**Kick-off: benchtop five-head cartridge filling gantry**

Contract fillers ask us for a bench machine that doses warm, thick oil into five small cartridges at once. They fill by hand now, and their doses drift. We plan 120 machines a year.

**The work**
- Doses up to 2.5 ml, each within ±0.05 ml. The oil has up to 0.5 Pa·s at filling temperature.
- 50 cartridges a minute at 1 ml, not counting the change of jigs.
- At least 0.9 litre of oil on board, heated to as much as 120 °C.
- The cartridge mouths take a needle of up to 2.5 mm outside diameter.

**The jigs**
- Customers keep their jigs. These locate on four 6 mm pins at 178 × 87 mm and hold cartridges in rows at 31 mm pitch.
- A loaded jig weighs up to 10 kg and stands 50 to 100 mm high. Needles must enter 15 mm, and clear the cartridges when the machine moves between rows.
- Counted over the outermost needles, the machine must reach a field of 320 mm across by 250 mm front to back. This covers the jig and a place for purging.

**The site**
- It stands indoors under a guarded hood that the user provides, in a space 750 mm wide, 800 mm deep and 850 mm high, moving parts included.
- Mass up to 110 kg.
- 230 V single phase, 1250 W.
- Electrical equipment to EN 60204-1. The emergency stop must cut both motion and heating.
- Drips must not reach the electrics, and a technician must be able to get at those without taking the machine apart.

**Our means**
We have mills, lathes, saws, presses, a laser, welding and assembly. Regular suppliers cast, mould, extrude, forge, grind, print and coat for us, and the usual motion, heating and control parts come from stock.

The designer's answer:

## What the oil and the jigs demand

A 10 mm plunger moves 0.0785 ml per millimetre, so ±0.05 ml is ±0.64 mm of travel. A 2.5 ml dose needs 32 mm; I take a 40 mm stroke, about 3.1 ml.

A 14 gauge needle is 2.1 mm outside and 1.6 mm inside. At 10 mm/s of plunger speed and 0.5 Pa·s, its 48 mm length costs 128 × 0.5 × 0.048 × 0.78·10⁻⁶ / (π × 0.0016⁴) ≈ 1.2 bar. The other load cases are a 10 kg jig on the lift, and a plugged needle.

Fifty a minute leaves 6 s for each row of five.

## Who moves, and what measures the dose

| Choice | Taken | Alternative, and why it loses |
|---|---|---|
| Plan axes | Head moves across, table fore and aft | Both axes under the table: the 215 mm wide table would sweep 455 mm, so the columns must stand further apart than 430 mm, and a second module raises the top from 762 to 836 mm of the 850 allowed |
| Lift | In the table | Lift the head: 21 kg instead of 11.5 kg, and its slide and motor ride on the X axis |
| Dosing | Five plungers on one screw | Timed valves on a pressurised tank: 5 % more viscosity takes about 0.12 ml from a 2.5 ml dose |
| Pump motors | One | One per channel: five screws and motors ride on the head, and the console must hold eight drivers instead of four |
| X and Y drive | Toothed belt, 45 mm a turn | 5 mm lead screw: 3600 rpm at 300 mm/s, against 400 rpm |

The price of one pump screw is that no channel's stroke can be trimmed alone.

## One linear module, used twice

X and Y share a channel extrusion, 106 × 45.5 mm. Two size 15 rails lie against milled shoulders, with the belt between them. A ground steel carriage plate reaches out under the cover's lips, so drips land on the cover. X travels 240 mm and Y 300 mm.

The X beam spans 430 mm. Counting only its two 4 mm side walls, 208 N of head bends it by less than 0.08 mm. If all the head's weight sat at the needles, 140 mm ahead of the beam's middle, the rails, 62 mm apart, would see a couple of about 470 N. Each guide is rated at 11.4 kN.

Dowels set the columns on the side frames and the beam on the columns. The cross members under the Y beam are only screwed to the frames, so X's squareness to Y is to be measured. If it is out, one cross member must be shifted sideways, with one end milled and the other shimmed.

## Lifting cartridges to fixed-height needles

The needle tips stand 124 mm above the lowered fixture plate, and the lift gives 100 mm. A motor in the table box turns a bronze nut on a Tr12 × 3 screw. Its thread angle is about 5.2°, and the friction angle about 5.9° at a coefficient of 0.1: too close to promise that it holds without a brake. It must be tried with 10 kg, vibration and the power off; if it creeps, the motor needs a brake. Two of the four 12 mm rods run in 40 mm bushes and take the tilt; the other two end the upward travel.

## From 43 mm valves to 31 mm needles

The solenoids are 39 mm across and cannot stand at the needles' pitch. The valves stand at 43 mm, and five milled channels in the manifold close that to 31 mm.

Each poppet connects its cylinder either to the tank or to its needle. The spring presses with 14.7 N on a 4 mm seat: 14.7 / 12.6 mm² ≈ 12 bar. With weight and ring friction it may open only near 15 bar, which is to be measured. A plugged needle therefore sends its dose back to the tank.

## Force at each axis

Masses and valve friction are estimates. X and Y are reckoned at 2.5 m/s² with 20 N of drag. Rated motor force is half of that at holding torque.

| Axis | Needs | Has |
|---|---|---|
| Y, 18 kg | 65 N | 83 N: half of 1.2 N m / 7.16 mm |
| X, 21 kg | 73 N | 83 N |
| Lift, 11.5 kg | 113 N | 400 N: half of 2π × 1.2 × 0.32 / 0.003 |
| Pump, 15 bar | 5 × 78.5 × 1.5 = 589 N, plus seal drag | 1400 N: half of 2π × 2 × 0.9 / 0.004 |
| Each valve | about 20 N | 28 N hot |

The head reflects 21 × 0.00716² / 4·10⁻⁵ ≈ 27 times the X rotor's inertia. That is high, so X and Y have closed-loop steppers whose encoders notice a lag.

## Materials and processes at 120 a year

| Pieces | Material | Process, and what it asks |
|---|---|---|
| Beams, covers, columns, duct, corner posts | 6063-T6 | Sawn from extrusions; only functional faces are milled |
| Table and head plates, tank, manifold | 6061-T6 | Milled, with internal corners to suit the cutter |
| Deck, pump cover | 6061-T6 | Laser; the deck's bevel on the mill |
| Side frames, cross members | S235 | Laser; holes made on the mill and in jigs |
| Carriage plates | S235 | Laser, drilled, both faces ground |
| Base plate, backplate | 5052-H32 | Laser; left bare for earth and heat |
| Table walls, shelf, side covers | 5052-H32 | Laser; one bend in the shelf |
| Shell and panels | DC01 | Laser, rolled corners, weld, powder |
| Valve block, cylinders, poppets, stems, glands | 316 | Milled or turned, passivated |
| Spindle and its spacers | 303 | Turned |
| Belt clamps, switch posts, duct cap | PA12 | Nylon powder printing |
| Tray | Acetal | Milled |
| Channel gaskets | FKM | Knife-cut |

Motors, rails, screws, belts, bearings, bushes, plungers, solenoids, needles, heaters, foam pads and controls are bought.

## Heat and leads

Tank and manifold have 250 W each and the cylinder jacket 2 × 100 W. Each heater has a thermal fuse, and a laminate sheet separates the hot block from the pump housing. The 48 V and 24 V supplies give 1150 W; at an assumed 92 % efficiency the input is 1250 W.

The head's leads run in a 25 mm conduit to the duct behind the right column and down into the console. The lift's leads run in a chain beside the Y cover. With the table fully back, the chain keeps only about 10 mm of straight run.

The supplies, drivers, relays and PLC sit on one backplate. Apart from four earth wires, its outside leads arrive through ten keyed plugs, and the mains plug has a different key.

## Building and servicing it

1. Dowel the side frames to the base; add the cross members.
2. Fit shell, Y module, deck, Y carriage and table box; lower the lift drive into the box, then draw in the fixture plate's screw.
3. Bolt on the columns; set the X module on its dowels.
4. Build the head on the bench, leak-test it, stick on its foam pads and calibrate by weighing. Four screws from below hold it.
5. Slide in the wired backplate and close the rear panel.

For service, the rear panel comes off, the plugs and earth wires are freed and two thumb screws undone; the backplate then draws out at the rear.

## Check against the brief

| Target | Verdict |
|---|---|
| 2.5 ml dose | Met: 3.1 ml |
| ±0.05 ml | To be tested. The rear plate yields about 0.25 mm at 15 bar, or 0.02 ml |
| 50 a minute at 1 ml | To be tested. Lift 0.8 s, dose 1.3 s, lower 0.8 s, index and refill 1.3 s, plus 0.4 s: about 65 a minute |
| 0.9 litre | Met: 1 litre, filled to 10 mm under the rim |
| 120 °C | To be tested, with 700 W installed |
| Needle up to 2.5 mm | Met: 2.1 mm |
| Jig pins and pitch | Met: 178 × 87 mm, 31 mm |
| 10 kg jig | Lift force met: 113 N of 400 N. Tilt under an off-centre jig is to be tested |
| Jigs 50 to 100 mm, 15 mm entry | Met: the lowest needs 89 mm of lift; the tallest clears by 24 mm |
| Field 320 × 250 mm | Met: 364 × 300 mm |
| 750 mm width | To be tested. The frame is 498 mm, but the conduit loops past the right column at the end of X |
| 800 mm depth | To be tested with the conduit's loop and the mains plug at the rear; about 695 mm without them, chain included |
| 850 mm height | Met: 762 mm, or 770 mm with the tank lid lifted 40 mm |
| 110 kg | Met: 98 kg |
| 230 V, 1250 W | To be tested: 1250 W at full output, if the supplies reach 92 %; if not, the PLC must hold back a heater while the axes run |
| EN 60204-1 | To be tested. The stop rests on one contactor; the risk assessment must settle whether a second is needed in case it welds |
| Stop cuts motion and heat | Met: two poles of a contactor cut the mains to the 48 V supply of axes, pump and heaters. Its third pole cuts the 24 V feed of the valves, which would otherwise stay live. The run-down time is to be tested. The fans run on behind their guards, to cool the console |
| Drips kept from the electrics | To be tested: strips seal the deck beside the Y beam, and its cable hole has a collar. Oil running over the deck's edge can still enter the fan holes and the rear panel's slots, and wet the mains inlet; all of these need drip hoods, which the model lacks |
| Access to the electrics | Not shown under the hood: the backplate is 530 mm long, and the space leaves about 105 mm behind the machine. Users must be asked whether the hood opens at the rear or the machine may be turned |

Weak spots that remain:
- At full lift the guide rods fill only 26 mm of their 40 mm bushes. If the tilt test fails, the table box must grow taller for longer rods.
- The tank has no drain, so the pumps must empty it.
- Changing the X motor means lifting the X module off its dowels.
- The foam pads hide the screws of the tank and the face plate; to reach these, they must be peeled off and renewed.
- The sawn ends of the beams, columns, duct and X cover need their edges broken by hand.

## Hot faces within reach

A bare tank gets as hot as the oil outside and relies on the user's hood for guarding, which is open at every jig change and refill, so an operator could be burnt. Pads of 10 mm silicone foam therefore cover the tank, its lid and the manifold's front, and hang down before the needle bar. At an assumed 0.08 W/m K, and 10 W/m² K to air of 25 °C, their outside reaches 25 + 95 × 0.1 / (0.1 + 0.125) ≈ 67 °C instead of 120 °C, and foam gives that heat off slowly. The real figure is to be tested. So is the heat of the lid's knob, which stays bare: it is chrome-plated phenolic, but it is screwed to the hot lid and gripped at every refill.

The needles, which enter the cartridges, and the solenoids, which need air, stay bare. For these the head carries a hot-surface warning on the tank's front, and the manual must call for gloves. That doesn't keep hands off, so the hazard stays open: the solenoids need a perforated guard, and the control must park the table fully forward for jig changes, clear of the needles.

Missed: the head's flanks, the ends and backs of manifold and needle bar, the undersides of needle bar and valve block, the tops of valve block and jacket, and the tank's heater fittings are still hot and within reach, so an operator can be burnt there. Before release they must be covered too. How the covers go round the heaters, probes and leads has to be worked out, and the model doesn't have them yet.

design.py (build123d, millimetres) builds the pieces and their assembly, and ends with product, the parts list, where each made piece names the folder of its shop programs. Its other words: bodies: what moves as one, the first standing still; joins: how the copies of a body hold; joints: a tree, each at 0 in the pose drawn; stops: copies that meet at the end of a range; couples: gears, screws, belts and cables; springs: their two ends; cables: drawn only; order: each copy with the way it comes from, and how far; show: about six seconds of the product at work; slings: cloth or cord fast to two bodies; carries: the load of its use; yearly: how many are made in a year; spec: the ratings, loads, sizes and flows of such a product; drives: what moves each axis; tools: tool points with their payload. Part 1 of 5:

FILE: design.py
"""Benchtop five-head cartridge filling gantry: X head, Y table, Z lift in the table box, five-plunger pump with poppet valves."""
import math
from functools import cache

from build123d import *


# ---------------------------------------------------------------- patterns and standards
UP, DOWN, FRONT, BACK, LEFT, RIGHT = (0, 0, 1), (0, 0, -1), (0, -1, 0), (0, 1, 0), (-1, 0, 0), (1, 0, 0)
LOW = (Align.CENTER, Align.CENTER, Align.MIN)
PITCH = {2.5: 0.45, 3: 0.5, 4: 0.7, 5: 0.8, 6: 1, 8: 1.25}
CLEARANCE = {3: 3.4, 4: 4.5, 5: 5.5, 6: 6.6}
HEAD_ROOM = {3: 6.5, 4: 8, 5: 9.5, 6: 11}
LEAD_IN, SUNK = 0.5, 6  # chamfer of a seat, depth of a counterbore
LINING, LIP = 2, 1.5  # wall and flange of a grommet
POINT = 0.3  # height of a 118 degree drill's point, in diameters
REAM_STOCK, REAM_ROOM = 0.2, 0.5  # what a drill leaves for the reamer, and how much deeper it goes
DOWEL_D, DOWEL_SEAT, DOWEL_L, DOWEL_IN = 6, 5.97, 16, 9  # ISO 2338: pressed so far into its seat, and a slip fit in the other piece
DOWEL_HOLE = DOWEL_L - DOWEL_IN + 1
DOWEL_SLOT = (DOWEL_D + 2, DOWEL_D + 0.05)  # length and width: it holds its dowel sideways only
EDGE_BREAK = 0.3  # on all cut edges that a hand meets; those of milled pieces are chamfered on the machine and drawn sharp


def pair(a, b):
    return [(-a, b), (a, b)]


def four(a, b, centre=(0, 0)):
    return [(centre[0] + i * a, centre[1] + j * b) for i in (-1, 1) for j in (-1, 1)]


def row(count, pitch, centre=0):
    return [centre + (k - (count - 1) / 2) * pitch for k in range(count)]


def xy(pattern, z):
    return [(a, b, z) for a, b in pattern]


def xz(pattern, y):
    return [(a, y, b) for a, b in pattern]


def yz(pattern, x):
    return [(x, a, b) for a, b in pattern]


# ---------------------------------------------------------------- console (origin: on the bench, under the middle of its front)
CONSOLE_W, CONSOLE_D, CORNER_R, SHEET = 430, 685, 50, 1.5
FOOT_D, FOOT_H, FEET = 48, 44, four(173, 243, (0, 343))
BASE_T = 12
BASE_TOP = FOOT_H + BASE_T
SHELL_LOW, SHELL_KNEE, SHELL_TOP, SLOPE = 36, 78, 210, 53
SHELL_X, INNER_X, REAR_Y = CONSOLE_W / 2, CONSOLE_W / 2 - SHEET, CONSOLE_D - SHEET
SLOPE_L = (SHELL_TOP - SHELL_KNEE) / math.sin(math.radians(SLOPE))
SKIRT_Z = 51
SKIRT_FRONT = [(x, SKIRT_Z) for x in row(3, 140)]
SKIRT_SIDE = [(143, SKIRT_Z), (289, SKIRT_Z)]
SHELL_REAR_SCREWS = [(662, 67), (662, 122)]
FRAME_T = 10
FRAME_X = INNER_X - FRAME_T / 2
FRAME_FEET = [(s * FRAME_X, y) for s in (-1, 1) for y in (90, 250, 450, 630)]
FRAME_PIN_Y, FRAME_SLOT_Y = 120, 600  # a side frame takes its front dowel in a hole and its rear one in a slot
FRAME_DOWELS = [(s * FRAME_X, y) for s in (-1, 1) for y in (FRAME_PIN_Y, FRAME_SLOT_Y)]
REAR_SCREWS = four(FRAME_X, 45, (0, 140))
HATCH_Y, HATCH_L, HATCH_W, HATCH_LAP = 80, 250, 100, (16, 8)  # lets a hand reach the back of the panel
HATCH_SCREWS = four(HATCH_L / 2 + 8, 40, (0, HATCH_Y))
CROSS_YS, CROSS_LOW, CROSS_SCREW_ZS = (127, 525), 160, (170, 190)
CROSS_SCREWS = [(y, z) for y in CROSS_YS for z in CROSS_SCREW_ZS]
DECK_T, DECK_W, DECK_FRONT, DECK_BEVEL = 12, 429, 100, 11
DECK_TOP = SHELL_TOP + DECK_T
DECK_GAP, DECK_SEAL_T, DECK_SEAL_H = 2, 2.4, 12  # beside the Y beam, and the strip that shuts it
DECK_SIDE_YS, DECK_CROSS_XS = (171, 305, 478, 650), (-193, -130, 130, 193)
DECK_SCREWS = [(s * FRAME_X, y) for s in (-1, 1) for y in DECK_SIDE_YS] + [(x, CROSS_YS[0]) for x in DECK_CROSS_XS]
FAN, FAN_T, FAN_PITCH, FAN_HOLE, FAN_Z, GUARD_WIRE = 80, 25, 71.5, 76, 149, 1.6  # 80 mm fan
FAN_YS = {-1: 205, 1: 383}
PANEL_ROW, BUTTON_HOLE = 82, 22.3  # IEC 60947 22 mm buttons
POWER_X, RESET_X, STOP_X, START_X = -169, -114, 114, 169
SCREEN_W, SCREEN_H, SCREEN_CUT_W, SCREEN_CUT_H, BEZEL_T, DISPLAY_X = 153, 94, 142, 83, 5, 2
INLET_X, INLET_Z, INLET_CUT_W, INLET_CUT_H, INLET_PITCH = -165, 140, 27.5, 47.5, 40  # IEC 60320 C14

# ---------------------------------------------------------------- electrics, on a backplate that draws out at the rear
BACKPLATE_W, BACKPLATE_L, BACKPLATE_T, BACKPLATE_Y = 400, 530, 5, 415
BACKPLATE_TOP, BACKPLATE_GUIDES, BACKPLATE_SCREWS = BASE_TOP + BACKPLATE_T, pair(185, 158), pair(190, 668)  # it slides under two shoulder screws; two thumb screws hold it
MOTOR_SUPPLY_AT, MOTOR_SUPPLY_HOLES, LOGIC_SUPPLY_AT, LOGIC_SUPPLY_HOLES = (60, 563), four(75, 25), (115, 452), four(58.5, 38.5)
DRIVERS_AT, DRIVER_HOLES = [(x, 335) for x in row(4, 90)], [(0, -56), (0, 56)]
PLC_AT, PLC_HOLES = (-90, 215), pair(70, 0)
BOARD_AT, BOARD_L, BOARD_W, BOARD_T, BOARD_HOLES, BOARD_LIFT = (70, 215), 100, 60, 1.6, four(45, 25), 10
RELAYS_AT, RELAY_HOLES = [(x, 452) for x in row(3, 52, -60)], [(0, -23.8), (0, 23.8)]
CONTACTOR_AT, CONTACTOR_HOLES = (-170, 452), [(0, -33), (0, 33)]
FILTER_AT, FILTER_HOLES = (-170, 575), [(0, -37), (0, 37)]
FUSES_AT, FUSE_HOLES = (-80, 570), [(0, -30), (0, 30)]
TERMINALS_AT, TERMINAL_HOLES, EARTH_BAR_AT, EARTH_BAR_HOLES = (-115, 570), [(0, -48), (0, 48)], (-125, 665), pair(48, 0)
CIRCUITS = ("mains", "x", "z", "fans", "panel", "y", "pump", "valves", "probes", "heaters")  # each has its plug, in a row behind the rear panel
SOCKETS_AT, SOCKET_HOLES, SOCKET_H, PLUG_Y, PLUG_LOW, PLUG_TOP = [(x, 650) for x in row(len(CIRCUITS), 22, 47)], [(0, -21.5), (0, 21.5)], 14, 5, 8, 27
LOW_VOLT_KEY, MAINS_KEY = 3, -3  # EN 60204-1: the mains plug has its key on the other side, so it fits no 24 or 48 V socket, and no other plug fits its own
FRAME_EARTH, DECK_EARTH, PANEL_EARTH, REAR_EARTH = (662, 150), (-110, 668), (-135, -35), (-50, 170)
BOARD_POWER, BOARD_SIGNALS, BOARD_OUTPUTS = (-25, -22), (15, -22), [(x, 22) for x in row(5, 15)]


def shifted(pattern, *centres):
    return [(a + c[0], b + c[1]) for c in centres for a, b in pattern]


UNIT_SCREWS = (shifted(DRIVER_HOLES, *DRIVERS_AT) + shifted(PLC_HOLES, PLC_AT) + shifted(RELAY_HOLES, *RELAYS_AT) + shifted(CONTACTOR_HOLES, CONTACTOR_AT) + shifted(FILTER_HOLES, FILTER_AT)
               + shifted(TERMINAL_HOLES, TERMINALS_AT) + shifted(EARTH_BAR_HOLES, EARTH_BAR_AT) + shifted(SOCKET_HOLES, *SOCKETS_AT) + shifted(FUSE_HOLES, FUSES_AT))
UNIT_FLANGE = 4
MOTOR_SUPPLY_SCREWS, LOGIC_SUPPLY_SCREWS = shifted(MOTOR_SUPPLY_HOLES, MOTOR_SUPPLY_AT), shifted(LOGIC_SUPPLY_HOLES, LOGIC_SUPPLY_AT)
BOARD_SCREWS = shifted(BOARD_HOLES, BOARD_AT)

# ---------------------------------------------------------------- linear module of X and Y (origin: middle of the beam's underside, x along it)
BEAM_W, BEAM_H, BEAM_WALL, BEAM_FLOOR, BEAM_GROOVES = 106, 45.5, 4, 8, (18, 22, 26)
RAIL_Y, RIB_Y, RIB_TOP, SHOULDER_TOP = 31, 22, 18, 20  # each rail lies against a milled shoulder
RAIL_W, RAIL_H, RAIL_PITCH, RAIL_SINK, BLOCK_TOP, BLOCK_HOLES, BLOCK_THREAD = 15, 15, 60, 5.3, 28, four(13, 13), 5  # size 15 profile rail
BLOCK_X, BLOCK_W, BLOCK_L = 42, 34, 61.4
BLOCKS, BLOCK_DOWELS = four(BLOCK_X, RAIL_Y), pair(BLOCK_X, RAIL_Y - (BLOCK_W + DOWEL_D) / 2)  # one rail's blocks lie against the dowels; the other's find their place
CARRIAGE_Z, CARRIAGE_T, CARRIAGE_L = RIB_TOP + BLOCK_TOP, 5.8, 150  # ground flat from 6 mm plate
CARRIAGE_TOP = CARRIAGE_Z + CARRIAGE_T
RISER_L, RISER_W, RISER_H, RISER_Y = 80, 17, 22.2, 75.5
RISER_INNER, RISER_OUTER, RISER_DOWEL_L, RISER_DOWEL_LOW = 19, 31, 35, 5.5  # the table is screwed on from above, the head from below
RISER_TOP = CARRIAGE_TOP + RISER_H
COVER_W, COVER_H, COVER_WEB, COVER_LIP, COVER_TOP = 130, 12, 3, 9, 65
COVER_PORTS = pair(60.5, COVER_TOP - 5)
BELT_PITCH, BELT_BACK, BELT_LAND, TOOTH_H = 3, 0.8, 0.38, 1.15  # HTD 3M
AXIS_TEETH, AXIS_BELT_W, SMALL_TEETH, SMALL_BELT_W = 15, 15, 30, 9
HUB_L, FLANGE_T, BELT_PLAY, PULLEY_GAP = 7.5, 1.2, 1.3, 3
AXIS_BELT_Z = PULLEY_GAP + HUB_L + FLANGE_T + (AXIS_BELT_W + BELT_PLAY) / 2
SMALL_BELT_Z = HUB_L + FLANGE_T + (SMALL_BELT_W + BELT_PLAY) / 2
IDLER_TOP, IDLER_SLOT, IDLER_SLACK = 31, 15, 1.5  # the slot lies so far toward the motor
CLAMP_L, CLAMP_W, CLAMP_Y, CLAMP_LOW, CLAMP_GRIP = 16 * BELT_PITCH, 16, -3.5, 11.5, 0.25  # it ends between two teeth
CLAMP_SCREWS, CLAMP_MOUTH = pair(16, CLAMP_Y), 2  # a ramp so long leads the belt's back into the slot
BUFFER_D, BUFFER_L, BUFFER_SPOTS, BUFFER_POST, STANDOFF_STUD = 12, 10, pair(20, 49), 20, 8  # the carriage plate meets them end on
MOTOR_SIDE, MOTOR_L, MOTOR_PITCH, MOTOR_PILOT, MOTOR_FLANGE, SHAFT_D, SHAFT_FLAT, ENCODER_CAP = 60, 56, 50, 36, 5, 8, 3.5, (36, 5)  # NEMA 24
TAKE_UP, NUT_SLOT, NUT_SLOT_SEAT = 3, 7.3, 3.5  # the lift and pump motors slide so far to tension their belts
SENSOR_L, SENSOR_W, SENSOR_GAP, SENSOR_LEAD_Y, POST_PEG = 24, 8, 1.5, 44.5, (5, 0)
SENSOR_Z = CARRIAGE_Z - SENSOR_GAP - SENSOR_W
X_AXIS = dict(length=477, motor=-207, idler=205.5, rail=400, rail_at=0, holes=7, first=-120, last=120, now=-120, block=231.75)
Y_AXIS = dict(length=520, motor=-226.5, idler=231, rail=460, rail_at=10, holes=8, first=-140, last=160, now=16.5, block=251.75)
Y_BEAM_Y, Y_BEAM_Z, X_BEAM_Y, X_BEAM_Z = 382, 180, 517, 535
Y_BEAM_BOLT = 12
Y_BEAM_SCREWS = [(Y_BEAM_Y - y, s * Y_BEAM_BOLT) for y in CROSS_YS for s in (-1, 1)]
END_PLATE_T, END_PLATE_STEP, END_PLATE_BOLT = 8, 10, 40
END_PLATE_Y = (Y_AXIS["length"] + END_PLATE_T) / 2
END_PLATE_SCREWS = four(END_PLATE_BOLT, END_PLATE_Y, (0, Y_BEAM_Y))
END_BLOCK_T, END_BLOCK_BOLT, END_BLOCK_PORT, END_BLOCK_ZS, BEAM_END_Z = 13.5, 33, 43, (25, 43), 9

# ---------------------------------------------------------------- portal
COLUMN_W, COLUMN_D, COLUMN_WALL, COLUMN_ROOM = 32, 102, 5, (-24, 35)
COLUMN_GROOVE, COLUMN_RECESS = (29, 33), 37
COLUMN_X, UPSTAND = SHELL_X + COLUMN_W, X_AXIS["length"] / 2 - SHELL_X
MOTOR_ROOM = (MOTOR_SIDE + 3.6, MOTOR_L + ENCODER_CAP[1] + 3, 4.5)  # width, height and corner radius
COLUMN_TOP = X_BEAM_Z + COVER_TOP - COVER_WEB
COLUMN_BOLTS = [(y, z) for y in (-31, 42) for z in (64, 168)]
COLUMN_DOWELS, STEP_DOWEL = [(-43, 80), (43, 195)], (8, -43)  # into the side frame, and under the X beam
COLUMN_SCREWS = [(s * END_BLOCK_PORT, X_BEAM_Z + z) for s in (-1, 1) for z in (BEAM_END_Z, *END_BLOCK_ZS)]
CABLE_PORT, CABLE_PORT_W, CABLE_PORT_H, PORT_R, SWITCH_PORT = (5, 116), 44, 60, 8, (25, 460)
DUCT_D, DUCT_WALL, DUCT_R, DUCT_LOW, DUCT_TOP = 44, 2, 0.5, 208, 478
DUCT_Y = X_BEAM_Y + COLUMN_D / 2
DUCT_SCREW_ZS, DUCT_SLOT_Z, DUCT_SLOT_W, DUCT_SLOT_H = (340, 440), 265, 17, 90
DUCT_CABLE_X = SHELL_X + 14.25
LINED_PORT, LINED_SLOT = (CABLE_PORT_W + 2 * LINING, CABLE_PORT_H + 2 * LINING, PORT_R + LINING), (DUCT_SLOT_W + 2 * LINING, DUCT_SLOT_H + 2 * LINING, 10)
CONDUIT_D, DUCT_CAP_H, DUCT_CAP_SCREW, CAP_INSERT_X = 25, 12, (DUCT_D - 6, DUCT_TOP - 6), -9.7

# ---------------------------------------------------------------- table (origin: middle of the box's underside)
TABLE_W, TABLE_D, TABLE_R, TABLE_PLATE, TABLE_H = 215, 163, 12, 10, 94
TABLE_Y, TABLE_Z = Y_BEAM_Y - Y_AXIS["now"], Y_BEAM_Z + RISER_TOP
POST_W, POST_D, POST_H = 21, 18, TABLE_H - 2 * TABLE_PLATE
POSTS = four((TABLE_W - POST_W) / 2, (TABLE_D - POST_D) / 2)
TABLE_BOLTS = four(RISER_Y, RISER_INNER)
PANEL_T, PANEL_IN, PANEL_TONGUE = 2, 1.2, 3
ROD_D, ROD_L, ROD_SPIGOT, RODS = 12, 136, 2, four(74, 51.5)
GUIDE_RODS, STOP_RODS = [(x, y) for x, y in RODS if x * y > 0], [(x, y) for x, y in RODS if x * y < 0]  # two run in long bushes; two end the lift's travel
BUSH_D, BUSH_L, BUSH_TOP, SHORT_BUSH_L, BUSH_FLANGE = 18, 40, 96, 15, (24, 3)
ROD_END_D, ROD_END_T, SLEEVE_L = 16, 3, 8
FIXTURE_Z, FIXTURE_T, FIXTURE_PINS, PIN_PROUD = 104, 11, four(89, 43.5), 4
LONG_HOLLOW, SHORT_HOLLOW = (77, 14), (34, 9)  # half chord and depth
LIFT, LIFT_D, LIFT_LEAD, LIFT_CENTRES, LIFT_SCREW_LOW = 100, 12, 3, 45, -8
TONGUE_W, TONGUE_H, HUB_D, HUB_T, HUB_SCREWS = 6, 2.8, 36, 3, four(9.2, 9.2)  # two flats in a steel hub keep the lift screw from turning
DRIVE_TOP, DRIVE_T, LIFT_MOTOR_Z, DRIVE_POSTS = 64, 12, 57, four(48, 50)
LIFT_MOTOR_SIDE, LIFT_MOTOR_PITCH, LIFT_MOTOR_PILOT = 56.4, 47.14, 38.1  # NEMA 23
LIFT_BEARING = (17, 26, 5)  # 6803
RETAINER_T, RETAINER_SCREWS = 3, four(14, 12)
LIFT_BELT_Z = LIFT_MOTOR_Z + PULLEY_GAP + SMALL_BELT_Z
SPINDLE_SHOULDER = LIFT_BELT_Z + SMALL_BELT_Z - HUB_L
SPINDLE_LOW, SPINDLE_TOP, SPINDLE_HEAD, SPINDLE_BORE, SPINDLE_FLAT, SPINDLE_FLAT_L, NUT_SEAT = 47.5, 96, 32, 12.5, 8, 8, 18
SPACER_L = SPINDLE_SHOULDER - 2 * FLANGE_T - SMALL_BELT_W - BELT_PLAY - DRIVE_TOP
LIFT_BEARING_Z = DRIVE_TOP - 2 * LIFT_BEARING[2]
CIRCLIP_Z, CIRCLIP_T, CIRCLIP_ROOT = LIFT_BEARING_Z - SPACER_L, 1, 16.2  # DIN 471, 17
LIFT_NUT_FLANGE, LIFT_NUT_SPIGOT = 5, 13  # its top stays 3 under the lowered fixture plate
LIFT_NUT_SCREWS = [(12.5 * math.cos(math.radians(a)), 12.5 * math.sin(math.radians(a))) for a in (60, 180, 300)]
LIFT_STOPS, LIFT_SENSOR, LIFT_SENSOR_HOLE = pair(45, 0), (-8, 34), (-38, 34)
LIFT_FLAG, LIFT_FLAG_SUNK = (LIFT_SENSOR[0] + 5, LIFT_SENSOR[1]), 0.6  # a steel head for the inductive switch, 1 over its face
TRAY_L, TRAY_W, TRAY_H, TRAY_X, TRAY_Z, TRAY_WALL, TRAY_FLOOR = 281, 70, 28, -46, 35, 3, 6
TRAY_Y = TABLE_D / 2 + 3 + TRAY_W / 2
SHELF_T, SHELF_SCREWS, SHELF_FROM, SHELF_TO = 2, pair(40, TABLE_PLATE / 2), -112, 70
TABLE_CABLE_HOLE, TABLE_CABLE_D = (-58, 19), 14
CHAIN_X, CHAIN_W, CHAIN_H, CHAIN_R, CHAIN_LINK, CHAIN_START, CHAIN_BEND, CHAIN_END = -97, 24, 15, 25, 20, 126, 582, 480
CHAIN_FIXED, CHAIN_MOVING = [(CHAIN_X + s, CHAIN_START + 7) for s in (-5.5, 5.5)], [(CHAIN_X + s, CHAIN_END + 7) for s in (-5.5, 5.5)]
CHAIN_HOLE_Y, CHAIN_HOLE, CHAIN_COLLAR = 161, (14, 36, 6), 4  # its grommet stands up against spilt oil
CHAIN_ON_SHELF, TRAY_PIN = [(x, y - TABLE_Y) for x, y in CHAIN_MOVING], (55, TRAY_Y)  # these screws' heads locate the tray

# ---------------------------------------------------------------- head (origin: under the middle of the valve block's front face, level with the pump floor's underside)
HEAD_Y, HEAD_Z, HEAD_W = 387, X_BEAM_Z + RISER_TOP, 216
HEAD_X = HEAD_W / 2
VALVE_XS, NEEDLE_XS = row(5, 43), row(5, 31)
VALVE_D, VALVE_LOW, VALVE_H, VALVE_Y, CHEEK_T, CHEEK_TOP = 44, 11, 95, 24, 2, 67
BLOCK_HALF, CHEEK_SCREWS = HEAD_X - CHEEK_T, [(49, 22), (49, 67)]
OUTLET_Z, PUMP_Z, INLET_Z_PORT, PORT_D, SEAL_DEPTH, PORT_SEAL_ROOM = 23, 33, 43, 4.2, 1.15, 8.9  # the port rings hold themselves in their rooms
THROAT_D, LOWER_SEAT, UPPER_SEAT, VALVE_STROKE, PLUG_L = 4, 33, 40.5, 1.2, 8  # the edges of the throat are the two seats
VALVE_BORE, VALVE_BORE_LOW, SPRING_FLOOR = 8, 46, 58
COIL_D, COIL_H, COIL_BASE, CAP_D, CAP_H, COIL_THREAD, COIL_NOSE = 39, 25, 3, 16, 7, 14, 9
CAP_THREAD, CAP_STUD = 6, 5.5  # the cap is the nut that holds the coil on its core tube
COLLAR_D, COLLAR_LOW, COLLAR_TOP, POPPET_TOP = 11, 59, 62, 74
SPRING_D, SPRING_WIRE, SPRING_FREE, SPRING_COILS = 10.5, 1, 37, 9  # 14.7 N on the 4 mm seat: each channel relieves to the tank at 12 bar
SPRING_L = VALVE_H - COIL_NOSE - COLLAR_TOP
VALVE_SCREWS = pair(64.5, 45) + pair(21.5, 58)
VALVE_SUNK = 8
SPARE_HOLES = [(26, 88), (26, 78)]
JACKET_EARTH = (82, 68)
JACKET_BACK, JACKET_LOW, JACKET_TOP, BREAK_T = 78, 11, 72, 3
JACKET_SCREWS, JACKET_HEATERS, JACKET_PROBE = pair(64.5, 18) + pair(64.5, 60), pair(21.5, 65), (0, 54)
HEATER_D, HEATER_TAB, LONG_HEATER, SHORT_HEATER, SLIP = 10, 11, 100, 45, 0.04  # heaters and plungers are so much under their reamed bores
CUT_OUT_AT, CUT_OUT_L, CUT_OUT_D, MANIFOLD_CUT_OUT = 35, 20, 5, (78, -14)  # from its heater, opposite the tab
PLUNGER_D, PLUNGER_L, STROKE = 10, 76, 40  # 3.1 ml a stroke; it sweeps the whole bore
BARREL_D, BARREL_L, BARREL_NOSE, CHAMBER_D, CHAMBER_FROM, CHAMBER_TO = 20, 62, 8.5, 13.3, 44.5, 52.5
RING_LEAD_IN, RING_LEAD_ANGLE, RING_LEAD_R = 1.5, 15, 2  # ISO 3601-2: the cone that leads the rings into their chamber, and its blend
GLAND_SEAT, CHAMBER_MOUTH, FOLLOWER_D = CHAMBER_TO + RING_LEAD_IN, CHAMBER_D + 2 * RING_LEAD_IN * math.tan(math.radians(RING_LEAD_ANGLE)), CHAMBER_D - 0.2
GLAND_THREAD, GLAND_L, GLAND_BORE, GLAND_FLATS, BARREL_FLATS, FLATS_AT, FLATS_L, RING_ROOM = 16, 11, 10.2, 14, 18, 35, 8, 2.6
NOSE_THREAD, NOSE_ROOT, NOSE_RELIEF, NOSE_PILOT, NOSE_POCKET, GLAND_NOSE, GLAND_FLATS_L = 16, 14.6, 2, 1.5, 10, (14.8, 2.5), 3
NOSE_RING, CROWN_PORT_D = (11, 2), 3.5  # the port leaves at the crown, so that air goes out first
CROWN_PORT_Z = PUMP_Z + (NOSE_RING[0] - CROWN_PORT_D) / 2
FLOOR_T, FLOOR_FRONT, SIDE_T, WALL_T, HOUSING_BACK, LID_T = 8, 46, 8, 10, 272, 3
WALL_Y = JACKET_BACK + BREAK_T
SIDE_X = HEAD_X - SIDE_T / 2
FLOOR_SCREWS = [(s * SIDE_X, y) for s in (-1, 1) for y in (110, 250)] + pair(43, WALL_Y + WALL_T / 2)
SIDE_SCREWS = four(SIDE_X, 20, (0, 40))
TOP_SCREWS = four(SIDE_X, 75, (0, 180))
HEAD_BOLTS, HEAD_DOWELS = four(RISER_OUTER, RISER_Y, (0, X_BEAM_Y - HEAD_Y)), [(0, y) for y in row(2, 2 * RISER_Y, X_BEAM_Y - HEAD_Y)]
PUSH_FRONT, PUSH_BAR, PUSH_BACK, PUSH_W, PUSH_BOSS, PUSH_WING, PUSH_WINDOW = 111, 9.7, 200, 194, 44, 5, (30, 42)
FLOAT_HOLE, FLOAT_SHOULDER, FLOAT_WASHER = 8, (6, 12), (6.4, 12, 1.6)  # each plunger floats 1 mm on its shoulder screw, and a wave washer keeps it on the bar
MINI_X, MINI_Y, MINI_L, MINI_TOP, MINI_HOLES, MINI_THREAD = 60, 157, 45.4, 13, four(10, 10), 3.5  # size 12 miniature rail
MINI_RAIL_L, MINI_RAIL_Y = 95, MINI_Y + STROKE / 2
MINI_SCREWS = [(s * MINI_X, y) for s in (-1, 1) for y in row(4, 25, MINI_RAIL_Y)]
PUSH_SCREWS = shifted(MINI_HOLES, *pair(MINI_X, MINI_Y))
PUMP_STOPS = pair(21.5, PUMP_Z)  # in front; at the rear the ball nut meets the bearing housing
PUMP_FLAG, PUMP_SENSOR, PUMP_CABLE_PORT, PUMP_CABLE_D = (33, 139), (33, 143), (236, 22), 8
CLIP_WALL, CLIP_LEG, CLIP_REACH, CLIP_W = 2.3, 3, 21, 12
MOUTH = (HEAD_X + CONDUIT_D / 2 + CLIP_WALL, 143, 13)  # where the conduit begins
CLIP_SCREW = (MOUTH[1] + CLIP_W / 2, MOUTH[2] + CLIP_REACH)
BALL_D, BALL_LEAD, BALL_NUT_D, BALL_NUT_L, BALL_FLANGE_T, BALL_TIP = 12, 4, 24, 40, 10, 169
BALL_NUT_HOLES = [(16 * math.cos(math.radians(a)), 16 * math.sin(math.radians(a))) for a in (45, 135, 225, 315)]
PUMP_BEARING, HOUSING_SIDE, HOUSING_LIP, HOUSING_SCREWS = (10, 26, 8), 44, 6, four(16, 16, (0, PUMP_Z))  # 7000
HOUSING_HOLE = 4.8  # ISO 273 coarse: the housing is lined up by the ball nut, run back against it, before its screws are tightened
BALL_SHOULDER = HOUSING_BACK - 2 * PUMP_BEARING[2]
PUMP_CENTRES, PUMP_MOTOR_L, ENCODER_L = 81, 66, 28
PUMP_MOTOR_Z = PUMP_Z + PUMP_CENTRES
TOWER_W, TOWER_TOP, TOWER_R, GUARD_LOW, GUARD_D = 83, 153, 8, 6, 23
GUARD_SCREWS = pair(34.5, TOWER_TOP - 7) + pair(34.5, GUARD_LOW + 7)
PUMP_PULLEY_Y = HOUSING_BACK + WALL_T - 0.5
TANK_W, TANK_D, TANK_LOW, TANK_TOP, TANK_FLANGE, TANK_FILLET = 191, 159, 30, 93, 5, 4.5
TANK_WALL, TANK_BACK_WALL, TANK_FLOOR, SUMP_W, SUMP_Z, TANK_R = 6, 10, 44, 18, 40.5, 8.5
TANK_SCREWS = pair(102.5, 36) + pair(102.5, 58)
TANK_HEATER, TANK_PROBE = (-81, 37), (-124, 36)
TANK_LID_T, KNOB_Y, KNOB_D, KNOB_H = 4, -81, 26, 24
LID_SPIGOT, LID_PLAY, LID_RIM, LID_HOLLOW, LID_LEAD_IN, LID_VENT = 7, 0.3, 8, 4, 1, (0, KNOB_Y + 10)
LID_CORD, LID_CORD_BORE, LID_GROOVE_W, LID_GROOVE_GAP, LID_GROOVE_Z = 3, 2, 4, 2.6, TANK_TOP - 3.5  # its ring keeps the oil in when X starts and stops, and is hollow, so that fingers lift the lid
MANIFOLD_T, MANIFOLD_TOP, MANIFOLD_KINK, FACE_LOW, MANIFOLD_LOW, BAR_W = 19, 29.5, -19, -47, -55, 158
FACE_T = 6
CHANNEL_L, CHANNEL_W, CHANNEL_DEPTH = 62, 4.5, 3
GASKET_T, GASKET_WEB, GASKET_ROOM, GASKET_DEPTH = 1.5, 1.7, CHANNEL_W + 5, 1.2  # squeezed by a fifth
CHANNEL_TILTS = [math.degrees(math.asin((needle - valve) / CHANNEL_L)) for valve, needle in zip(VALVE_XS, NEEDLE_XS)]
FACE_LONG = pair(17, 20) + pair(62, 20)
FACE_SHORT = pair(94, 12) + [(s * x, -32) for s in (-1, 1) for x in (17, 44, 76)]
MANIFOLD_HEATER, MANIFOLD_PROBE = (-8, -4), (46.5, -20)
BAR_H, BAR_D, NEEDLE_Y, NEEDLE_D, NEEDLE_OUT, NEEDLE_HUB_D, NEEDLE_HUB_L, DROP_D = 18, 20, -10, 2.1, 43, 7, 12, 3.2
BAR_SCREWS = pair(15.5, NEEDLE_Y) + pair(46.5, NEEDLE_Y)
NEEDLE_SEAT = MANIFOLD_LOW - SEAL_DEPTH - NEEDLE_HUB_L
NEEDLE_TIP = MANIFOLD_LOW - BAR_H - NEEDLE_OUT


# ---------------------------------------------------------------- features
def facing(spot, way):
    return Location(Plane(spot, z_dir=way))


def turned(outline):
    """A solid about z from its (radius, z) outline."""
    with BuildPart() as solid:
        with BuildSketch(Plane.XZ):
            Polygon(*outline, align=None)
        revolve(axis=Axis.Z)
    return solid.part


def slab(x0, x1, y0, y1, z0, z1, mode=Mode.ADD):
    with Locations(((x0 + x1) / 2, (y0 + y1) / 2, (z0 + z1) / 2)):
        Box(abs(x1 - x0), abs(y1 - y0), abs(z1 - z0), mode=mode)


def disc(d, z0, z1, at=((0, 0),), mode=Mode.ADD):
    with Locations(*xy(at, z0)):
        Cylinder(d / 2, z1 - z0, align=LOW, mode=mode)


def across(y):
    """A sketch plane with x to the right and z upward, at y; it faces the front."""
    return Plane.XZ.offset(-y)


def cut_hole(spots, way, outline, **sizes):
    """Sinks a hole of this (radius, -depth) outline at each spot of a face that looks along way. The sizes name its tools."""
    cutter = turned(outline)
    with Locations(*[facing(spot, way) for spot in spots]):
        add(cutter, mode=Mode.SUBTRACT)


def drill(spots, way, d, depth, through=True):
    cut_hole(spots, way, [(0, 0), (d / 2, 0), (d / 2, -depth), (0, -depth - (0 if through else POINT * d))], kind="drill", d=d, depth=depth, through=through)


def tap(spots, way, d, depth, through=False, pitch=None, bored=False):
    """A thread; a blind one is drilled two pitches deeper, unless its core is there already."""
    pitch = pitch or PITCH[d]
    core, deep = d - pitch, depth + 2 * pitch
    end = [(0, -depth)] if through or bored else [(core / 2, -depth), (core / 2, -deep), (0, -deep - POINT * core)]
    cut_hole(spots, way, [(0, 0), (d / 2, 0), (d / 2, -depth), *end], kind="tap", d=d, depth=depth, through=through, pitch=pitch, bored=bored)


def ream(spots, way, d, depth, through=False, bored=False, lead_in=LEAD_IN):
    """An H7 hole; a blind one is drilled a little deeper, unless its core is there already."""
    r, core = d / 2, round(d - REAM_STOCK, 1)
    mouth, sink = ([(r + lead_in, 0), (r, -lead_in)], {"sink": d + 2 * lead_in}) if lead_in else ([(r, 0)], {})
    end = [(0, -depth)] if through or bored else [(core / 2, -depth), (core / 2, -depth - REAM_ROOM), (0, -depth - REAM_ROOM - POINT * core)]
    cut_hole(spots, way, [(0, 0), *mouth, (r, -depth), *end], kind="ream", d=d, depth=depth, through=through, core=core, bored=bored, **sink)


def countersink(spots, way, screw, depth):
    """For ISO 10642."""
    r, head = CLEARANCE[screw] / 2, 1.12 * screw
    cut_hole(spots, way, [(0, 0), (head, 0), (r, r - head), (r, -depth), (0, -depth)], kind="drill", d=2 * r, depth=depth, through=True, sink=2 * head)


def recess(spots, way, d, depth, through=False):
    cut_hole(spots, way, [(0, 0), (d / 2, 0), (d / 2, -depth), (0, -depth)], kind="recess", d=d, depth=depth, through=through)


def counterbore(spots, way, screw, sunk, depth):
    drill(spots, way, CLEARANCE[screw], depth)
    recess(spots, way, HEAD_ROOM[screw], sunk)


def seat(spots, way, d, depth, through=True):
    """A reamed or bored H7 hole with a lead-in."""
    r = d / 2
    cut_hole(spots, way, [(0, 0), (r + LEAD_IN, 0), (r, -LEAD_IN), (r, -depth), (0, -depth)], kind="seat", d=d, depth=depth, through=through, sink=d + 2 * LEAD_IN)


def break_edges(edges):
    """Cut edges of sheet and extrusions that a hand meets; they are brushed after the laser or the saw."""
    chamfer(edges, EDGE_BREAK)


def sliding_seat(face, pitch, pilot, thick):
    """Slots for a motor that slides along the face's x; its nuts lie in the wide ones, and cannot turn."""
    with BuildSketch(face) as slots:
        SlotCenterToCenter(TAKE_UP, pilot + 0.4)
        with Locations(*four(pitch / 2, pitch / 2)):
            SlotCenterToCenter(TAKE_UP, CLEARANCE[4])
    extrude(slots.sketch, amount=thick, mode=Mode.SUBTRACT)
    with BuildSketch(face.offset(NUT_SLOT_SEAT)) as nuts:
        with Locations(*four(pitch / 2, pitch / 2)):
            SlotCenterToCenter(TAKE_UP + 2.5, NUT_SLOT)
    extrude(nuts.sketch, amount=thick, mode=Mode.SUBTRACT)


def mirrored(half):
    """A closed outline from its half on the positive side."""
    return half + [(-a, b) for a, b in reversed(half) if a]


# ================================================================ console
def make_base_plate():
    with BuildPart() as plate:
        slab(-INNER_X, INNER_X, SHEET, REAR_Y, FOOT_H, BASE_TOP)
        fillet(plate.edges().filter_by(Axis.Z).group_by(Axis.Y)[0], CORNER_R)
        with BuildSketch(Plane.XY.offset(FOOT_H)):
            with Locations((0, HATCH_Y)):
                RectangleRounded(HATCH_L, HATCH_W, 10)
        extrude(amount=BASE_T, mode=Mode.SUBTRACT)
        tap(xy(FEET, BASE_TOP), UP, 8, BASE_T, through=True)
        countersink(xy(FRAME_FEET, FOOT_H), DOWN, 4, BASE_T)
        ream(xy(FRAME_DOWELS, BASE_TOP), UP, DOWEL_SEAT, BASE_T, through=True)
        tap(xy(BACKPLATE_GUIDES + BACKPLATE_SCREWS + HATCH_SCREWS, BASE_TOP), UP, 4, BASE_T, through=True)
        tap(xz(SKIRT_FRONT, SHEET), FRONT, 4, 9)
        tap(yz(SKIRT_SIDE, -INNER_X), LEFT, 4, 9)
        tap(yz(SKIRT_SIDE, INNER_X), RIGHT, 4, 9)
    return plate.part


def make_hatch():
    with BuildPart() as hatch:
        with BuildSketch(Plane.XY.offset(FOOT_H)):
            with Locations((0, HATCH_Y)):
                RectangleRounded(HATCH_L + 2 * HATCH_LAP[0], HATCH_W + 2 * HATCH_LAP[1], 6)
        extrude(amount=-SHEET)
        break_edges(hatch.faces().sort_by(Axis.Z)[0].edges())
        drill(xy(HATCH_SCREWS, FOOT_H), UP, CLEARANCE[4], SHEET)
    return hatch.part


def make_backplate():
    with BuildPart() as plate:
        with BuildSketch(Plane.XY.offset(BASE_TOP)):
            with Locations((0, BACKPLATE_Y)):
                RectangleRounded(BACKPLATE_W, BACKPLATE_L, 8)
            with Locations(*shifted(BACKPLATE_GUIDES, (0, -10))):
                SlotCenterToCenter(20, CLEARANCE[5], rotation=90, mode=Mode.SUBTRACT)
            with Locations(*[(x, BACKPLATE_Y - BACKPLATE_L / 2) for x, y in BACKPLATE_GUIDES]):
                Rectangle(8, 8, rotation=45, mode=Mode.SUBTRACT)  # lead-in
        extrude(amount=BACKPLATE_T)
        drill(xy(BACKPLATE_SCREWS, BACKPLATE_TOP), UP, CLEARANCE[4], BACKPLATE_T)
        countersink(xy(MOTOR_SUPPLY_SCREWS, BASE_TOP), DOWN, 4, BACKPLATE_T)
        countersink(xy(LOGIC_SUPPLY_SCREWS, BASE_TOP), DOWN, 3, BACKPLATE_T)
        tap(xy(UNIT_SCREWS, BACKPLATE_TOP), UP, 4, BACKPLATE_T, through=True)
        tap(xy(BOARD_SCREWS, BACKPLATE_TOP), UP, 3, BACKPLATE_T, through=True)
    return plate.part


def make_side_frame():
    half = FRAME_T / 2
    with BuildPart() as frame:
        with BuildSketch(Plane.YZ):
            Polygon((60, BASE_TOP), (REAR_Y, BASE_TOP), (REAR_Y, SHELL_TOP), (115, SHELL_TOP), (60, 100), align=None)
            with Locations((FAN_YS[-1], FAN_Z - 12), (FAN_YS[1], FAN_Z - 12)):
                RectangleRounded(FAN + 2, FAN + 28, 2, mode=Mode.SUBTRACT)
            with Locations((X_BEAM_Y + CABLE_PORT[0], CABLE_PORT[1])):
                RectangleRounded(*LINED_PORT, mode=Mode.SUBTRACT)
            with Locations(((FAN_YS[-1] + FAN_YS[1]) / 2, FAN_Z - 12), (612, FAN_Z - 12)):
                RectangleRounded(64, FAN + 28, 10, mode=Mode.SUBTRACT)
        extrude(amount=half, both=True)
        tap(yz(shifted(COLUMN_BOLTS, (X_BEAM_Y, 0)), half), RIGHT, 5, FRAME_T, through=True)
        tap(yz(SHELL_REAR_SCREWS + [FRAME_EARTH], half), RIGHT, 4, FRAME_T, through=True)
        countersink(yz(CROSS_SCREWS, half), RIGHT, 5, FRAME_T)
        countersink(yz(CROSS_SCREWS, -half), LEFT, 5, FRAME_T)  # either face may be the outer one
        tap([(0, y, SHELL_TOP) for y in DECK_SIDE_YS], UP, 4, 10)
        tap([(0, y, BASE_TOP) for x, y in FRAME_FEET if x > 0], DOWN, 4, 12)
        tap([(0, REAR_Y, z) for x, z in REAR_SCREWS if x > 0], BACK, 4, 9)
        ream([(0, FRAME_PIN_Y, BASE_TOP)], DOWN, DOWEL_D, DOWEL_HOLE)
        with BuildSketch(Plane((0, FRAME_SLOT_Y, BASE_TOP))):
            SlotOverall(*DOWEL_SLOT, rotation=90)
        extrude(amount=DOWEL_HOLE, mode=Mode.SUBTRACT)
        mouth = frame.faces().sort_by(Axis.Z)[0].inner_wires().sort_by_distance((0, FRAME_SLOT_Y, BASE_TOP))[0]
        chamfer(mouth.edges(), LEAD_IN)
        ream(yz(shifted(COLUMN_DOWELS, (X_BEAM_Y, 0)), half), RIGHT, DOWEL_SEAT, FRAME_T, through=True)
    return frame.part


def make_cross_member():
    end, notch = INNER_X - FRAME_T, BEAM_W / 2 + 1
    with BuildPart() as member:
        with BuildSketch(Plane.XZ):
            Polygon(*mirrored([(end, CROSS_LOW), (end, SHELL_TOP), (notch, SHELL_TOP), (notch, Y_BEAM_Z)]), align=None)
        extrude(amount=FRAME_T / 2, both=True)
        tap([(x, 0, SHELL_TOP) for x in DECK_CROSS_XS], UP, 4, 10)
        tap(xy(pair(Y_BEAM_BOLT, 0), Y_BEAM_Z), UP, 5, 13)
        ream([(0, 0, Y_BEAM_Z)], UP, DOWEL_SEAT, DOWEL_IN + 1)
        tap([(-end, 0, z) for z in CROSS_SCREW_ZS], LEFT, 5, 12)
        tap([(end, 0, z) for z in CROSS_SCREW_ZS], RIGHT, 5, 12)
    return member.part


def shell_edge(y):
    """Height of the shell's upper edge where its inner face is at y."""
    return min(SHELL_KNEE + (y - SHEET) * math.tan(math.radians(SLOPE)), SHELL_TOP)


SLOPE_END = SHEET + SLOPE_L * math.cos(math.radians(SLOPE))


def fan_screws(side):
    return four(FAN_PITCH / 2, FAN_PITCH / 2, (FAN_YS[side], FAN_Z))


def make_shell():
    centre, inner = SHELL_X - CORNER_R, CORNER_R - SHEET
    with BuildPart() as corner:  # a rolled corner; its upper edge is square to the sheet
        with BuildSketch(Plane.XY.offset(SHELL_LOW)):
            with Locations((centre, CORNER_R)):
                Circle(CORNER_R)
                Circle(inner, mode=Mode.SUBTRACT)
                Rectangle(CORNER_R, CORNER_R, align=(Align.MIN, Align.MAX), mode=Mode.INTERSECT)
        extrude(amount=SHELL_TOP - SHELL_LOW)
        for angle in range(-10, 101, 5):
            sin, cos = math.sin(math.radians(angle)), math.cos(math.radians(angle))
            with BuildSketch(Plane((centre, CORNER_R, shell_edge(CORNER_R - inner * cos)), x_dir=(sin, -cos, 0), z_dir=(-cos, -sin, 0))):
                with Locations((CORNER_R - 5, 0)):
                    Rectangle(10, SHELL_TOP, align=Align.MIN)
        loft(mode=Mode.SUBTRACT)
    with BuildPart() as shell:
        with BuildSketch(Plane.YZ.offset(INNER_X)):
            Polygon((CORNER_R, SHELL_LOW), (REAR_Y, SHELL_LOW), (REAR_Y, SHELL_TOP), (SLOPE_END, SHELL_TOP), (CORNER_R, shell_edge(CORNER_R)), align=None)
            with Locations((X_BEAM_Y + CABLE_PORT[0], CABLE_PORT[1])):
                RectangleRounded(*LINED_PORT, mode=Mode.SUBTRACT)
        extrude(amount=SHEET)
        add(corner.part)
        mirror(about=Plane.YZ)
        slab(-centre, centre, 0, SHEET, SHELL_LOW, SHELL_KNEE)
        sides = shell.faces().filter_by(Axis.X).sort_by(Axis.X)
        upper = [edge for side in (sides[0], sides[-1]) for edge in side.outer_wire().edges() if CORNER_R + SHEET < edge.center().Y < REAR_Y - SHEET and edge.center().Z > SHELL_KNEE]
        break_edges(shell.edges().group_by(Axis.Z)[0] + upper)
        drill(xz(SKIRT_FRONT, 0), FRONT, 5, SHEET)
        for side, way in ((-1, LEFT), (1, RIGHT)):
            drill(yz(SKIRT_SIDE + SHELL_REAR_SCREWS, side * SHELL_X), way, 5, SHEET)
            drill(yz(fan_screws(side), side * SHELL_X), way, CLEARANCE[4], SHEET)
            drill(yz(shifted(COLUMN_BOLTS + COLUMN_DOWELS, (X_BEAM_Y, 0)), side * SHELL_X), way, 7, SHEET)
            drill([(side * SHELL_X, FAN_YS[side], FAN_Z)], way, FAN_HOLE, SHEET)
    return shell.part


def make_front_panel():
    """Its face is z = 0, and y runs up the slope."""
    inner, centre = CORNER_R - SHEET, SHELL_X - CORNER_R
    rise = inner / math.cos(math.radians(SLOPE))
    with BuildPart() as panel:
        with BuildSketch():
            Polygon(*mirrored([(centre, 0), (centre, rise), (INNER_X, rise), (INNER_X, SLOPE_L)]), align=None)
            with Locations(*pair(centre, rise)):
                Ellipse(inner, rise)
            with Locations((0, PANEL_ROW)):
                RectangleRounded(SCREEN_CUT_W + 1, SCREEN_CUT_H + 1, 1, mode=Mode.SUBTRACT)
        extrude(amount=-SHEET)
        drill([(x, PANEL_ROW, 0) for x in (POWER_X, RESET_X, STOP_X, START_X)], UP, BUTTON_HOLE, SHEET)
    return panel.part


def make_rear_panel():
    with BuildPart() as panel:
        with BuildSketch(across(CONSOLE_D)):
            with Locations((0, (SHELL_LOW + SHELL_TOP) / 2)):
                Rectangle(CONSOLE_W, SHELL_TOP - SHELL_LOW)
            with Locations((INLET_X, INLET_Z)):
                Rectangle(INLET_CUT_W, INLET_CUT_H, mode=Mode.SUBTRACT)
            with Locations(*[(x, 140) for x in row(12, 12, 100)]):
                SlotOverall(70, 4, rotation=90, mode=Mode.SUBTRACT)
        extrude(amount=SHEET)
        break_edges(panel.faces().filter_by(Axis.Y).edges())
        drill(xz(REAR_SCREWS, CONSOLE_D), BACK, CLEARANCE[4], SHEET)
        drill(xz(shifted(pair(INLET_PITCH / 2, 0), (INLET_X, INLET_Z)), CONSOLE_D), BACK, CLEARANCE[3], SHEET)
    return panel.part


def make_deck():
    with BuildPart() as deck:
        slab(-DECK_W / 2, DECK_W / 2, DECK_FRONT, CONSOLE_D, SHELL_TOP, DECK_TOP)
        chamfer(deck.edges().filter_by(Axis.X).group_by(Axis.Z)[-1].sort_by(Axis.Y)[0], DECK_BEVEL)
        with BuildSketch(Plane.XY.offset(SHELL_TOP)):
            with Locations((0, Y_BEAM_Y)):
                Rectangle(BEAM_W + 2 * DECK_GAP, Y_AXIS["length"] + 1)
            with Locations((CHAIN_X, CHAIN_HOLE_Y)):
                RectangleRounded(*CHAIN_HOLE)
        extrude(amount=DECK_T, mode=Mode.SUBTRACT)
        countersink(xy(DECK_SCREWS, DECK_TOP), UP, 4, DECK_T)
        drill(xy(END_PLATE_SCREWS, SHELL_TOP), DOWN, CLEARANCE[3], DECK_T)
        tap(xy([DECK_EARTH], SHELL_TOP), DOWN, 4, 8)
        tap(xy(CHAIN_FIXED, DECK_TOP), UP, 3, 7)
    return deck.part


# ================================================================ linear modules and portal
def beam_section(stock=0):
    """The stock lies on the rails' seats and shoulders."""
    half, shoulder, rib = BEAM_W / 2, RAIL_Y + RAIL_W / 2 - stock, RIB_TOP + stock
    grooves = [point for z in BEAM_GROOVES for point in ((half, z - 0.7), (half - 0.7, z), (half, z + 0.7))]
    inside = [(half - BEAM_WALL, BEAM_H), (half - BEAM_WALL, SHOULDER_TOP), (shoulder, SHOULDER_TOP), (shoulder, rib), (RIB_Y, rib), (RIB_Y, BEAM_FLOOR)]
    return mirrored([(half - EDGE_BREAK, 0), (half, EDGE_BREAK), *grooves, (half, BEAM_H - EDGE_BREAK), (half - EDGE_BREAK, BEAM_H), *inside])


def rail_screws(axis):
    return [(x, s * RAIL_Y) for s in (-1, 1) for x in row(axis["holes"], RAIL_PITCH, axis["rail_at"])]


def motor_screws(x, pitch=MOTOR_PITCH):
    return four(pitch / 2, pitch / 2, (x, 0))


def home_switch(axis):
    return axis["first"] - 58, 0


def home_cable_hole(axis):
    return axis["first"] - 79, SENSOR_LEAD_Y

def beam(axis):
    """The channel extrusion, machined for its rails, motor and idler."""
    with BuildPart() as channel:
        with BuildSketch(Plane.YZ):
            Polygon(*beam_section(), align=None)
        extrude(amount=axis["length"] / 2, both=True)
        break_edges(channel.faces().filter_by(Axis.X).edges())
        with BuildSketch():
            with Locations((axis["idler"] - IDLER_SLACK, 0)):
                SlotOverall(IDLER_SLOT, CLEARANCE[5])  # takes up the belt
        extrude(amount=BEAM_FLOOR, mode=Mode.SUBTRACT)
        tap(xy(rail_screws(axis), RIB_TOP), UP, 4, 12)
        tap(xy(four(axis["block"], END_BLOCK_BOLT), RIB_TOP), UP, 4, 10)
        tap(xy([home_switch(axis)], BEAM_FLOOR), UP, 3, BEAM_FLOOR, through=True)
        drill(xy(shifted([POST_PEG], home_switch(axis)), BEAM_FLOOR), UP, 3, BEAM_FLOOR)
        drill(xy([home_cable_hole(axis)], SHOULDER_TOP), UP, 8, SHOULDER_TOP)
        seat([(axis["motor"], 0, 0)], DOWN, MOTOR_PILOT + 0.1, BEAM_FLOOR)
        drill(xy(motor_screws(axis["motor"]), 0), DOWN, 3.3, RIB_TOP)
        tap(xy(motor_screws(axis["motor"]), 0), DOWN, 4, 8)
    return channel.part


def make_x_beam():
    with BuildPart() as x_beam:
        add(beam(X_AXIS))
        ream(xy(pair(SHELL_X + STEP_DOWEL[0], STEP_DOWEL[1]), 0), DOWN, DOWEL_D, DOWEL_HOLE)
        for side, way in ((-1, LEFT), (1, RIGHT)):
            tap(yz(pair(END_BLOCK_PORT, BEAM_END_Z), side * X_AXIS["length"] / 2), way, 4, 9)
        drill([(X_AXIS["motor"], BEAM_W / 2, PULLEY_GAP + HUB_L / 2)], BACK, 3.5, (BEAM_W - MOTOR_PILOT) / 2 + 1)  # lets a key reach the pulley's set screw
    return x_beam.part


def make_y_beam():
    with BuildPart() as y_beam:
        add(beam(Y_AXIS))
        countersink(xy(Y_BEAM_SCREWS, BEAM_FLOOR), UP, 5, BEAM_FLOOR)
        ream([(Y_BEAM_Y - y, 0, 0) for y in CROSS_YS], DOWN, DOWEL_D, BEAM_FLOOR, through=True)
    return y_beam.part


def cover_section():
    half, lip, low, under, e = COVER_W / 2, COVER_W / 2 - COVER_LIP, COVER_TOP - COVER_H, COVER_TOP - COVER_WEB, EDGE_BREAK
    return mirrored([(half - 0.8, COVER_TOP), (half, COVER_TOP - 0.8), (half, low + e), (half - e, low), (lip + e, low), (lip, low + e), (lip, under)])


def make_x_cover():
    with BuildPart() as cover:
        with BuildSketch(Plane.YZ):
            Polygon(*cover_section(), align=None)
        extrude(amount=COLUMN_X, both=True)
        break_edges(cover.faces().filter_by(Axis.X).edges())
        drill(xy(four(X_AXIS["block"], END_BLOCK_PORT), COVER_TOP), UP, CLEARANCE[4], COVER_WEB)
    return cover.part


def make_y_cover():
    end = Y_AXIS["length"] / 2
    with BuildPart() as cover:
        with BuildSketch(Plane.YZ):
            Polygon(*cover_section(), align=None)
        extrude(amount=end, both=True)
        tap(yz(COVER_PORTS, -end), LEFT, 3, 10)
        tap(yz(COVER_PORTS, end), RIGHT, 3, 10)
    return cover.part


END_PLATE_LOW = DECK_TOP - Y_BEAM_Z


def make_end_plate():
    step = END_PLATE_LOW + END_PLATE_STEP
    with BuildPart() as plate:
        with BuildSketch(Plane.YZ):
            Polygon(*mirrored([(BEAM_W / 2, END_PLATE_LOW), (BEAM_W / 2, step), (COVER_W / 2, step), (COVER_W / 2, COVER_TOP)]), align=None)
        extrude(amount=END_PLATE_T / 2, both=True)
        fillet([e for e in plate.edges().filter_by(Axis.X).group_by(Axis.Z)[1] if abs(e.center().Y) < COVER_W / 2 - 1], 1.6)
        countersink(yz(COVER_PORTS, END_PLATE_T / 2), RIGHT, 3, END_PLATE_T)
        tap([(0, s * END_PLATE_BOLT, END_PLATE_LOW) for s in (-1, 1)], DOWN, 3, 10)
    return plate.part


def make_end_block():
    """Carries the buffers at each end of a module; on X it also takes the screws of column and cover."""
    half, top = BEAM_W / 2 - BEAM_WALL - 0.5, COVER_TOP - COVER_WEB
    with BuildPart() as block:
        slab(-END_BLOCK_T / 2, END_BLOCK_T / 2, -half, half, SHOULDER_TOP, top)
        tap(yz([spot for z in END_BLOCK_ZS for spot in pair(END_BLOCK_PORT, z)] + BUFFER_SPOTS, END_BLOCK_T / 2), RIGHT, 4, END_BLOCK_T, through=True)
        counterbore([(0, s * END_BLOCK_BOLT, top) for s in (-1, 1)], UP, 4, SUNK, top - SHOULDER_TOP)
        tap([(0, s * END_BLOCK_PORT, top) for s in (-1, 1)], UP, 4, 9)
    return block.part


def make_switch_post():
    """Stands between the belt's runs, and holds the home switch 10 clear of all metal but the carriage plate."""
    with BuildPart() as post:
        slab(-SENSOR_W, SENSOR_W, -SENSOR_W / 2, SENSOR_W / 2, BEAM_FLOOR, SENSOR_Z)
        disc(2.8, BEAM_FLOOR - 3, BEAM_FLOOR, [POST_PEG])
        disc(CLEARANCE[3], BEAM_FLOOR, SENSOR_Z, mode=Mode.SUBTRACT)
    return post.part


def make_carriage_plate():
    with BuildPart() as plate:
        with BuildSketch(Plane.XY.offset(CARRIAGE_Z)) as outline:
            Rectangle(CARRIAGE_L, BEAM_W)
            Rectangle(RISER_L, 2 * RISER_Y + RISER_W)
            fillet(outline.vertices(), 2)
        extrude(amount=CARRIAGE_T)
        drill(xy(shifted(BLOCK_HOLES, *BLOCKS), CARRIAGE_TOP), UP, CLEARANCE[4], CARRIAGE_T)
        countersink(xy(CLAMP_SCREWS, CARRIAGE_TOP), UP, 4, CARRIAGE_T)
        tap(xy(four(RISER_INNER, RISER_Y), CARRIAGE_TOP), UP, 5, CARRIAGE_T, through=True)
        drill(xy(four(RISER_OUTER, RISER_Y), CARRIAGE_TOP), UP, CLEARANCE[5], CARRIAGE_T)
        ream(xy(BLOCK_DOWELS, CARRIAGE_TOP), UP, DOWEL_SEAT, CARRIAGE_T, through=True)
        ream([(0, s * RISER_Y, CARRIAGE_TOP) for s in (-1, 1)], UP, DOWEL_D, CARRIAGE_T, through=True)
    return plate.part


def make_riser():
    with BuildPart() as riser:
        Box(RISER_L, RISER_W, RISER_H, align=LOW)
        fillet(riser.edges().filter_by(Axis.Z), 2)
        drill(xy(pair(RISER_INNER, 0) + pair(RISER_OUTER, 0), RISER_H), UP, CLEARANCE[5], RISER_H)
        ream([(0, 0, RISER_H)], UP, DOWEL_SEAT, RISER_H, through=True)
    return riser.part


def pitch_radius(teeth):
    return teeth * BELT_PITCH / (2 * math.pi)


def make_belt_clamp():
    """Pushed down over one run of the belt: its outer wall springs the belt into the teeth of the slot, which take the pull."""
    r = pitch_radius(AXIS_TEETH)
    back, land, tip = CLAMP_GRIP - BELT_BACK - r, BELT_LAND - r, BELT_LAND + TOOTH_H - r + 0.2
    teeth = [(x + dx, y) for x in row(19, BELT_PITCH) for dx, y in ((-1, land), (-0.4, tip), (0.4, tip), (1, land))]
    with BuildPart() as clamp:
        slab(-CLAMP_L / 2, CLAMP_L / 2, CLAMP_Y - CLAMP_W / 2, CLAMP_Y + CLAMP_W / 2, CLAMP_LOW, CARRIAGE_Z)
        with BuildSketch(Plane.XY.offset(CLAMP_LOW)):
            Polygon((teeth[-1][0], back), *teeth[::-1], (teeth[0][0], back), align=None)
        extrude(amount=AXIS_BELT_Z + AXIS_BELT_W / 2 + 0.5 - CLAMP_LOW, mode=Mode.SUBTRACT)
        with BuildSketch(Plane.YZ):
            Polygon((back - LEAD_IN, CLAMP_LOW), (back, CLAMP_LOW), (back, CLAMP_LOW + CLAMP_MOUTH), align=None)
        extrude(amount=CLAMP_L / 2, both=True, mode=Mode.SUBTRACT)
        disc(5, CARRIAGE_Z - 9, CARRIAGE_Z, CLAMP_SCREWS, Mode.SUBTRACT)
    return clamp.part


def column_section():
    """Outline and hollow of the right column, from the shell's side outward."""
    half, (g0, g1), (y0, y1), e = COLUMN_D / 2, COLUMN_GROOVE, COLUMN_ROOM, EDGE_BREAK
    outline = [(0, e - half), (e, -half), (COLUMN_W - 1, -half), (COLUMN_W, 1 - half), (COLUMN_W, g0), (COLUMN_W - 1.5, g0 + 1), (COLUMN_W - 1.5, g1 - 1), (COLUMN_W, g1), (COLUMN_W, half - 1), (COLUMN_W - 1, half),
               (e, half), (0, half - e), (0, COLUMN_RECESS + e), (e, COLUMN_RECESS), (1.5, COLUMN_RECESS), (1.5, -COLUMN_RECESS), (e, -COLUMN_RECESS), (0, -COLUMN_RECESS - e)]
    return outline, [(COLUMN_WALL, y0), (UPSTAND, y0), (UPSTAND, y1), (COLUMN_WALL, y1)]
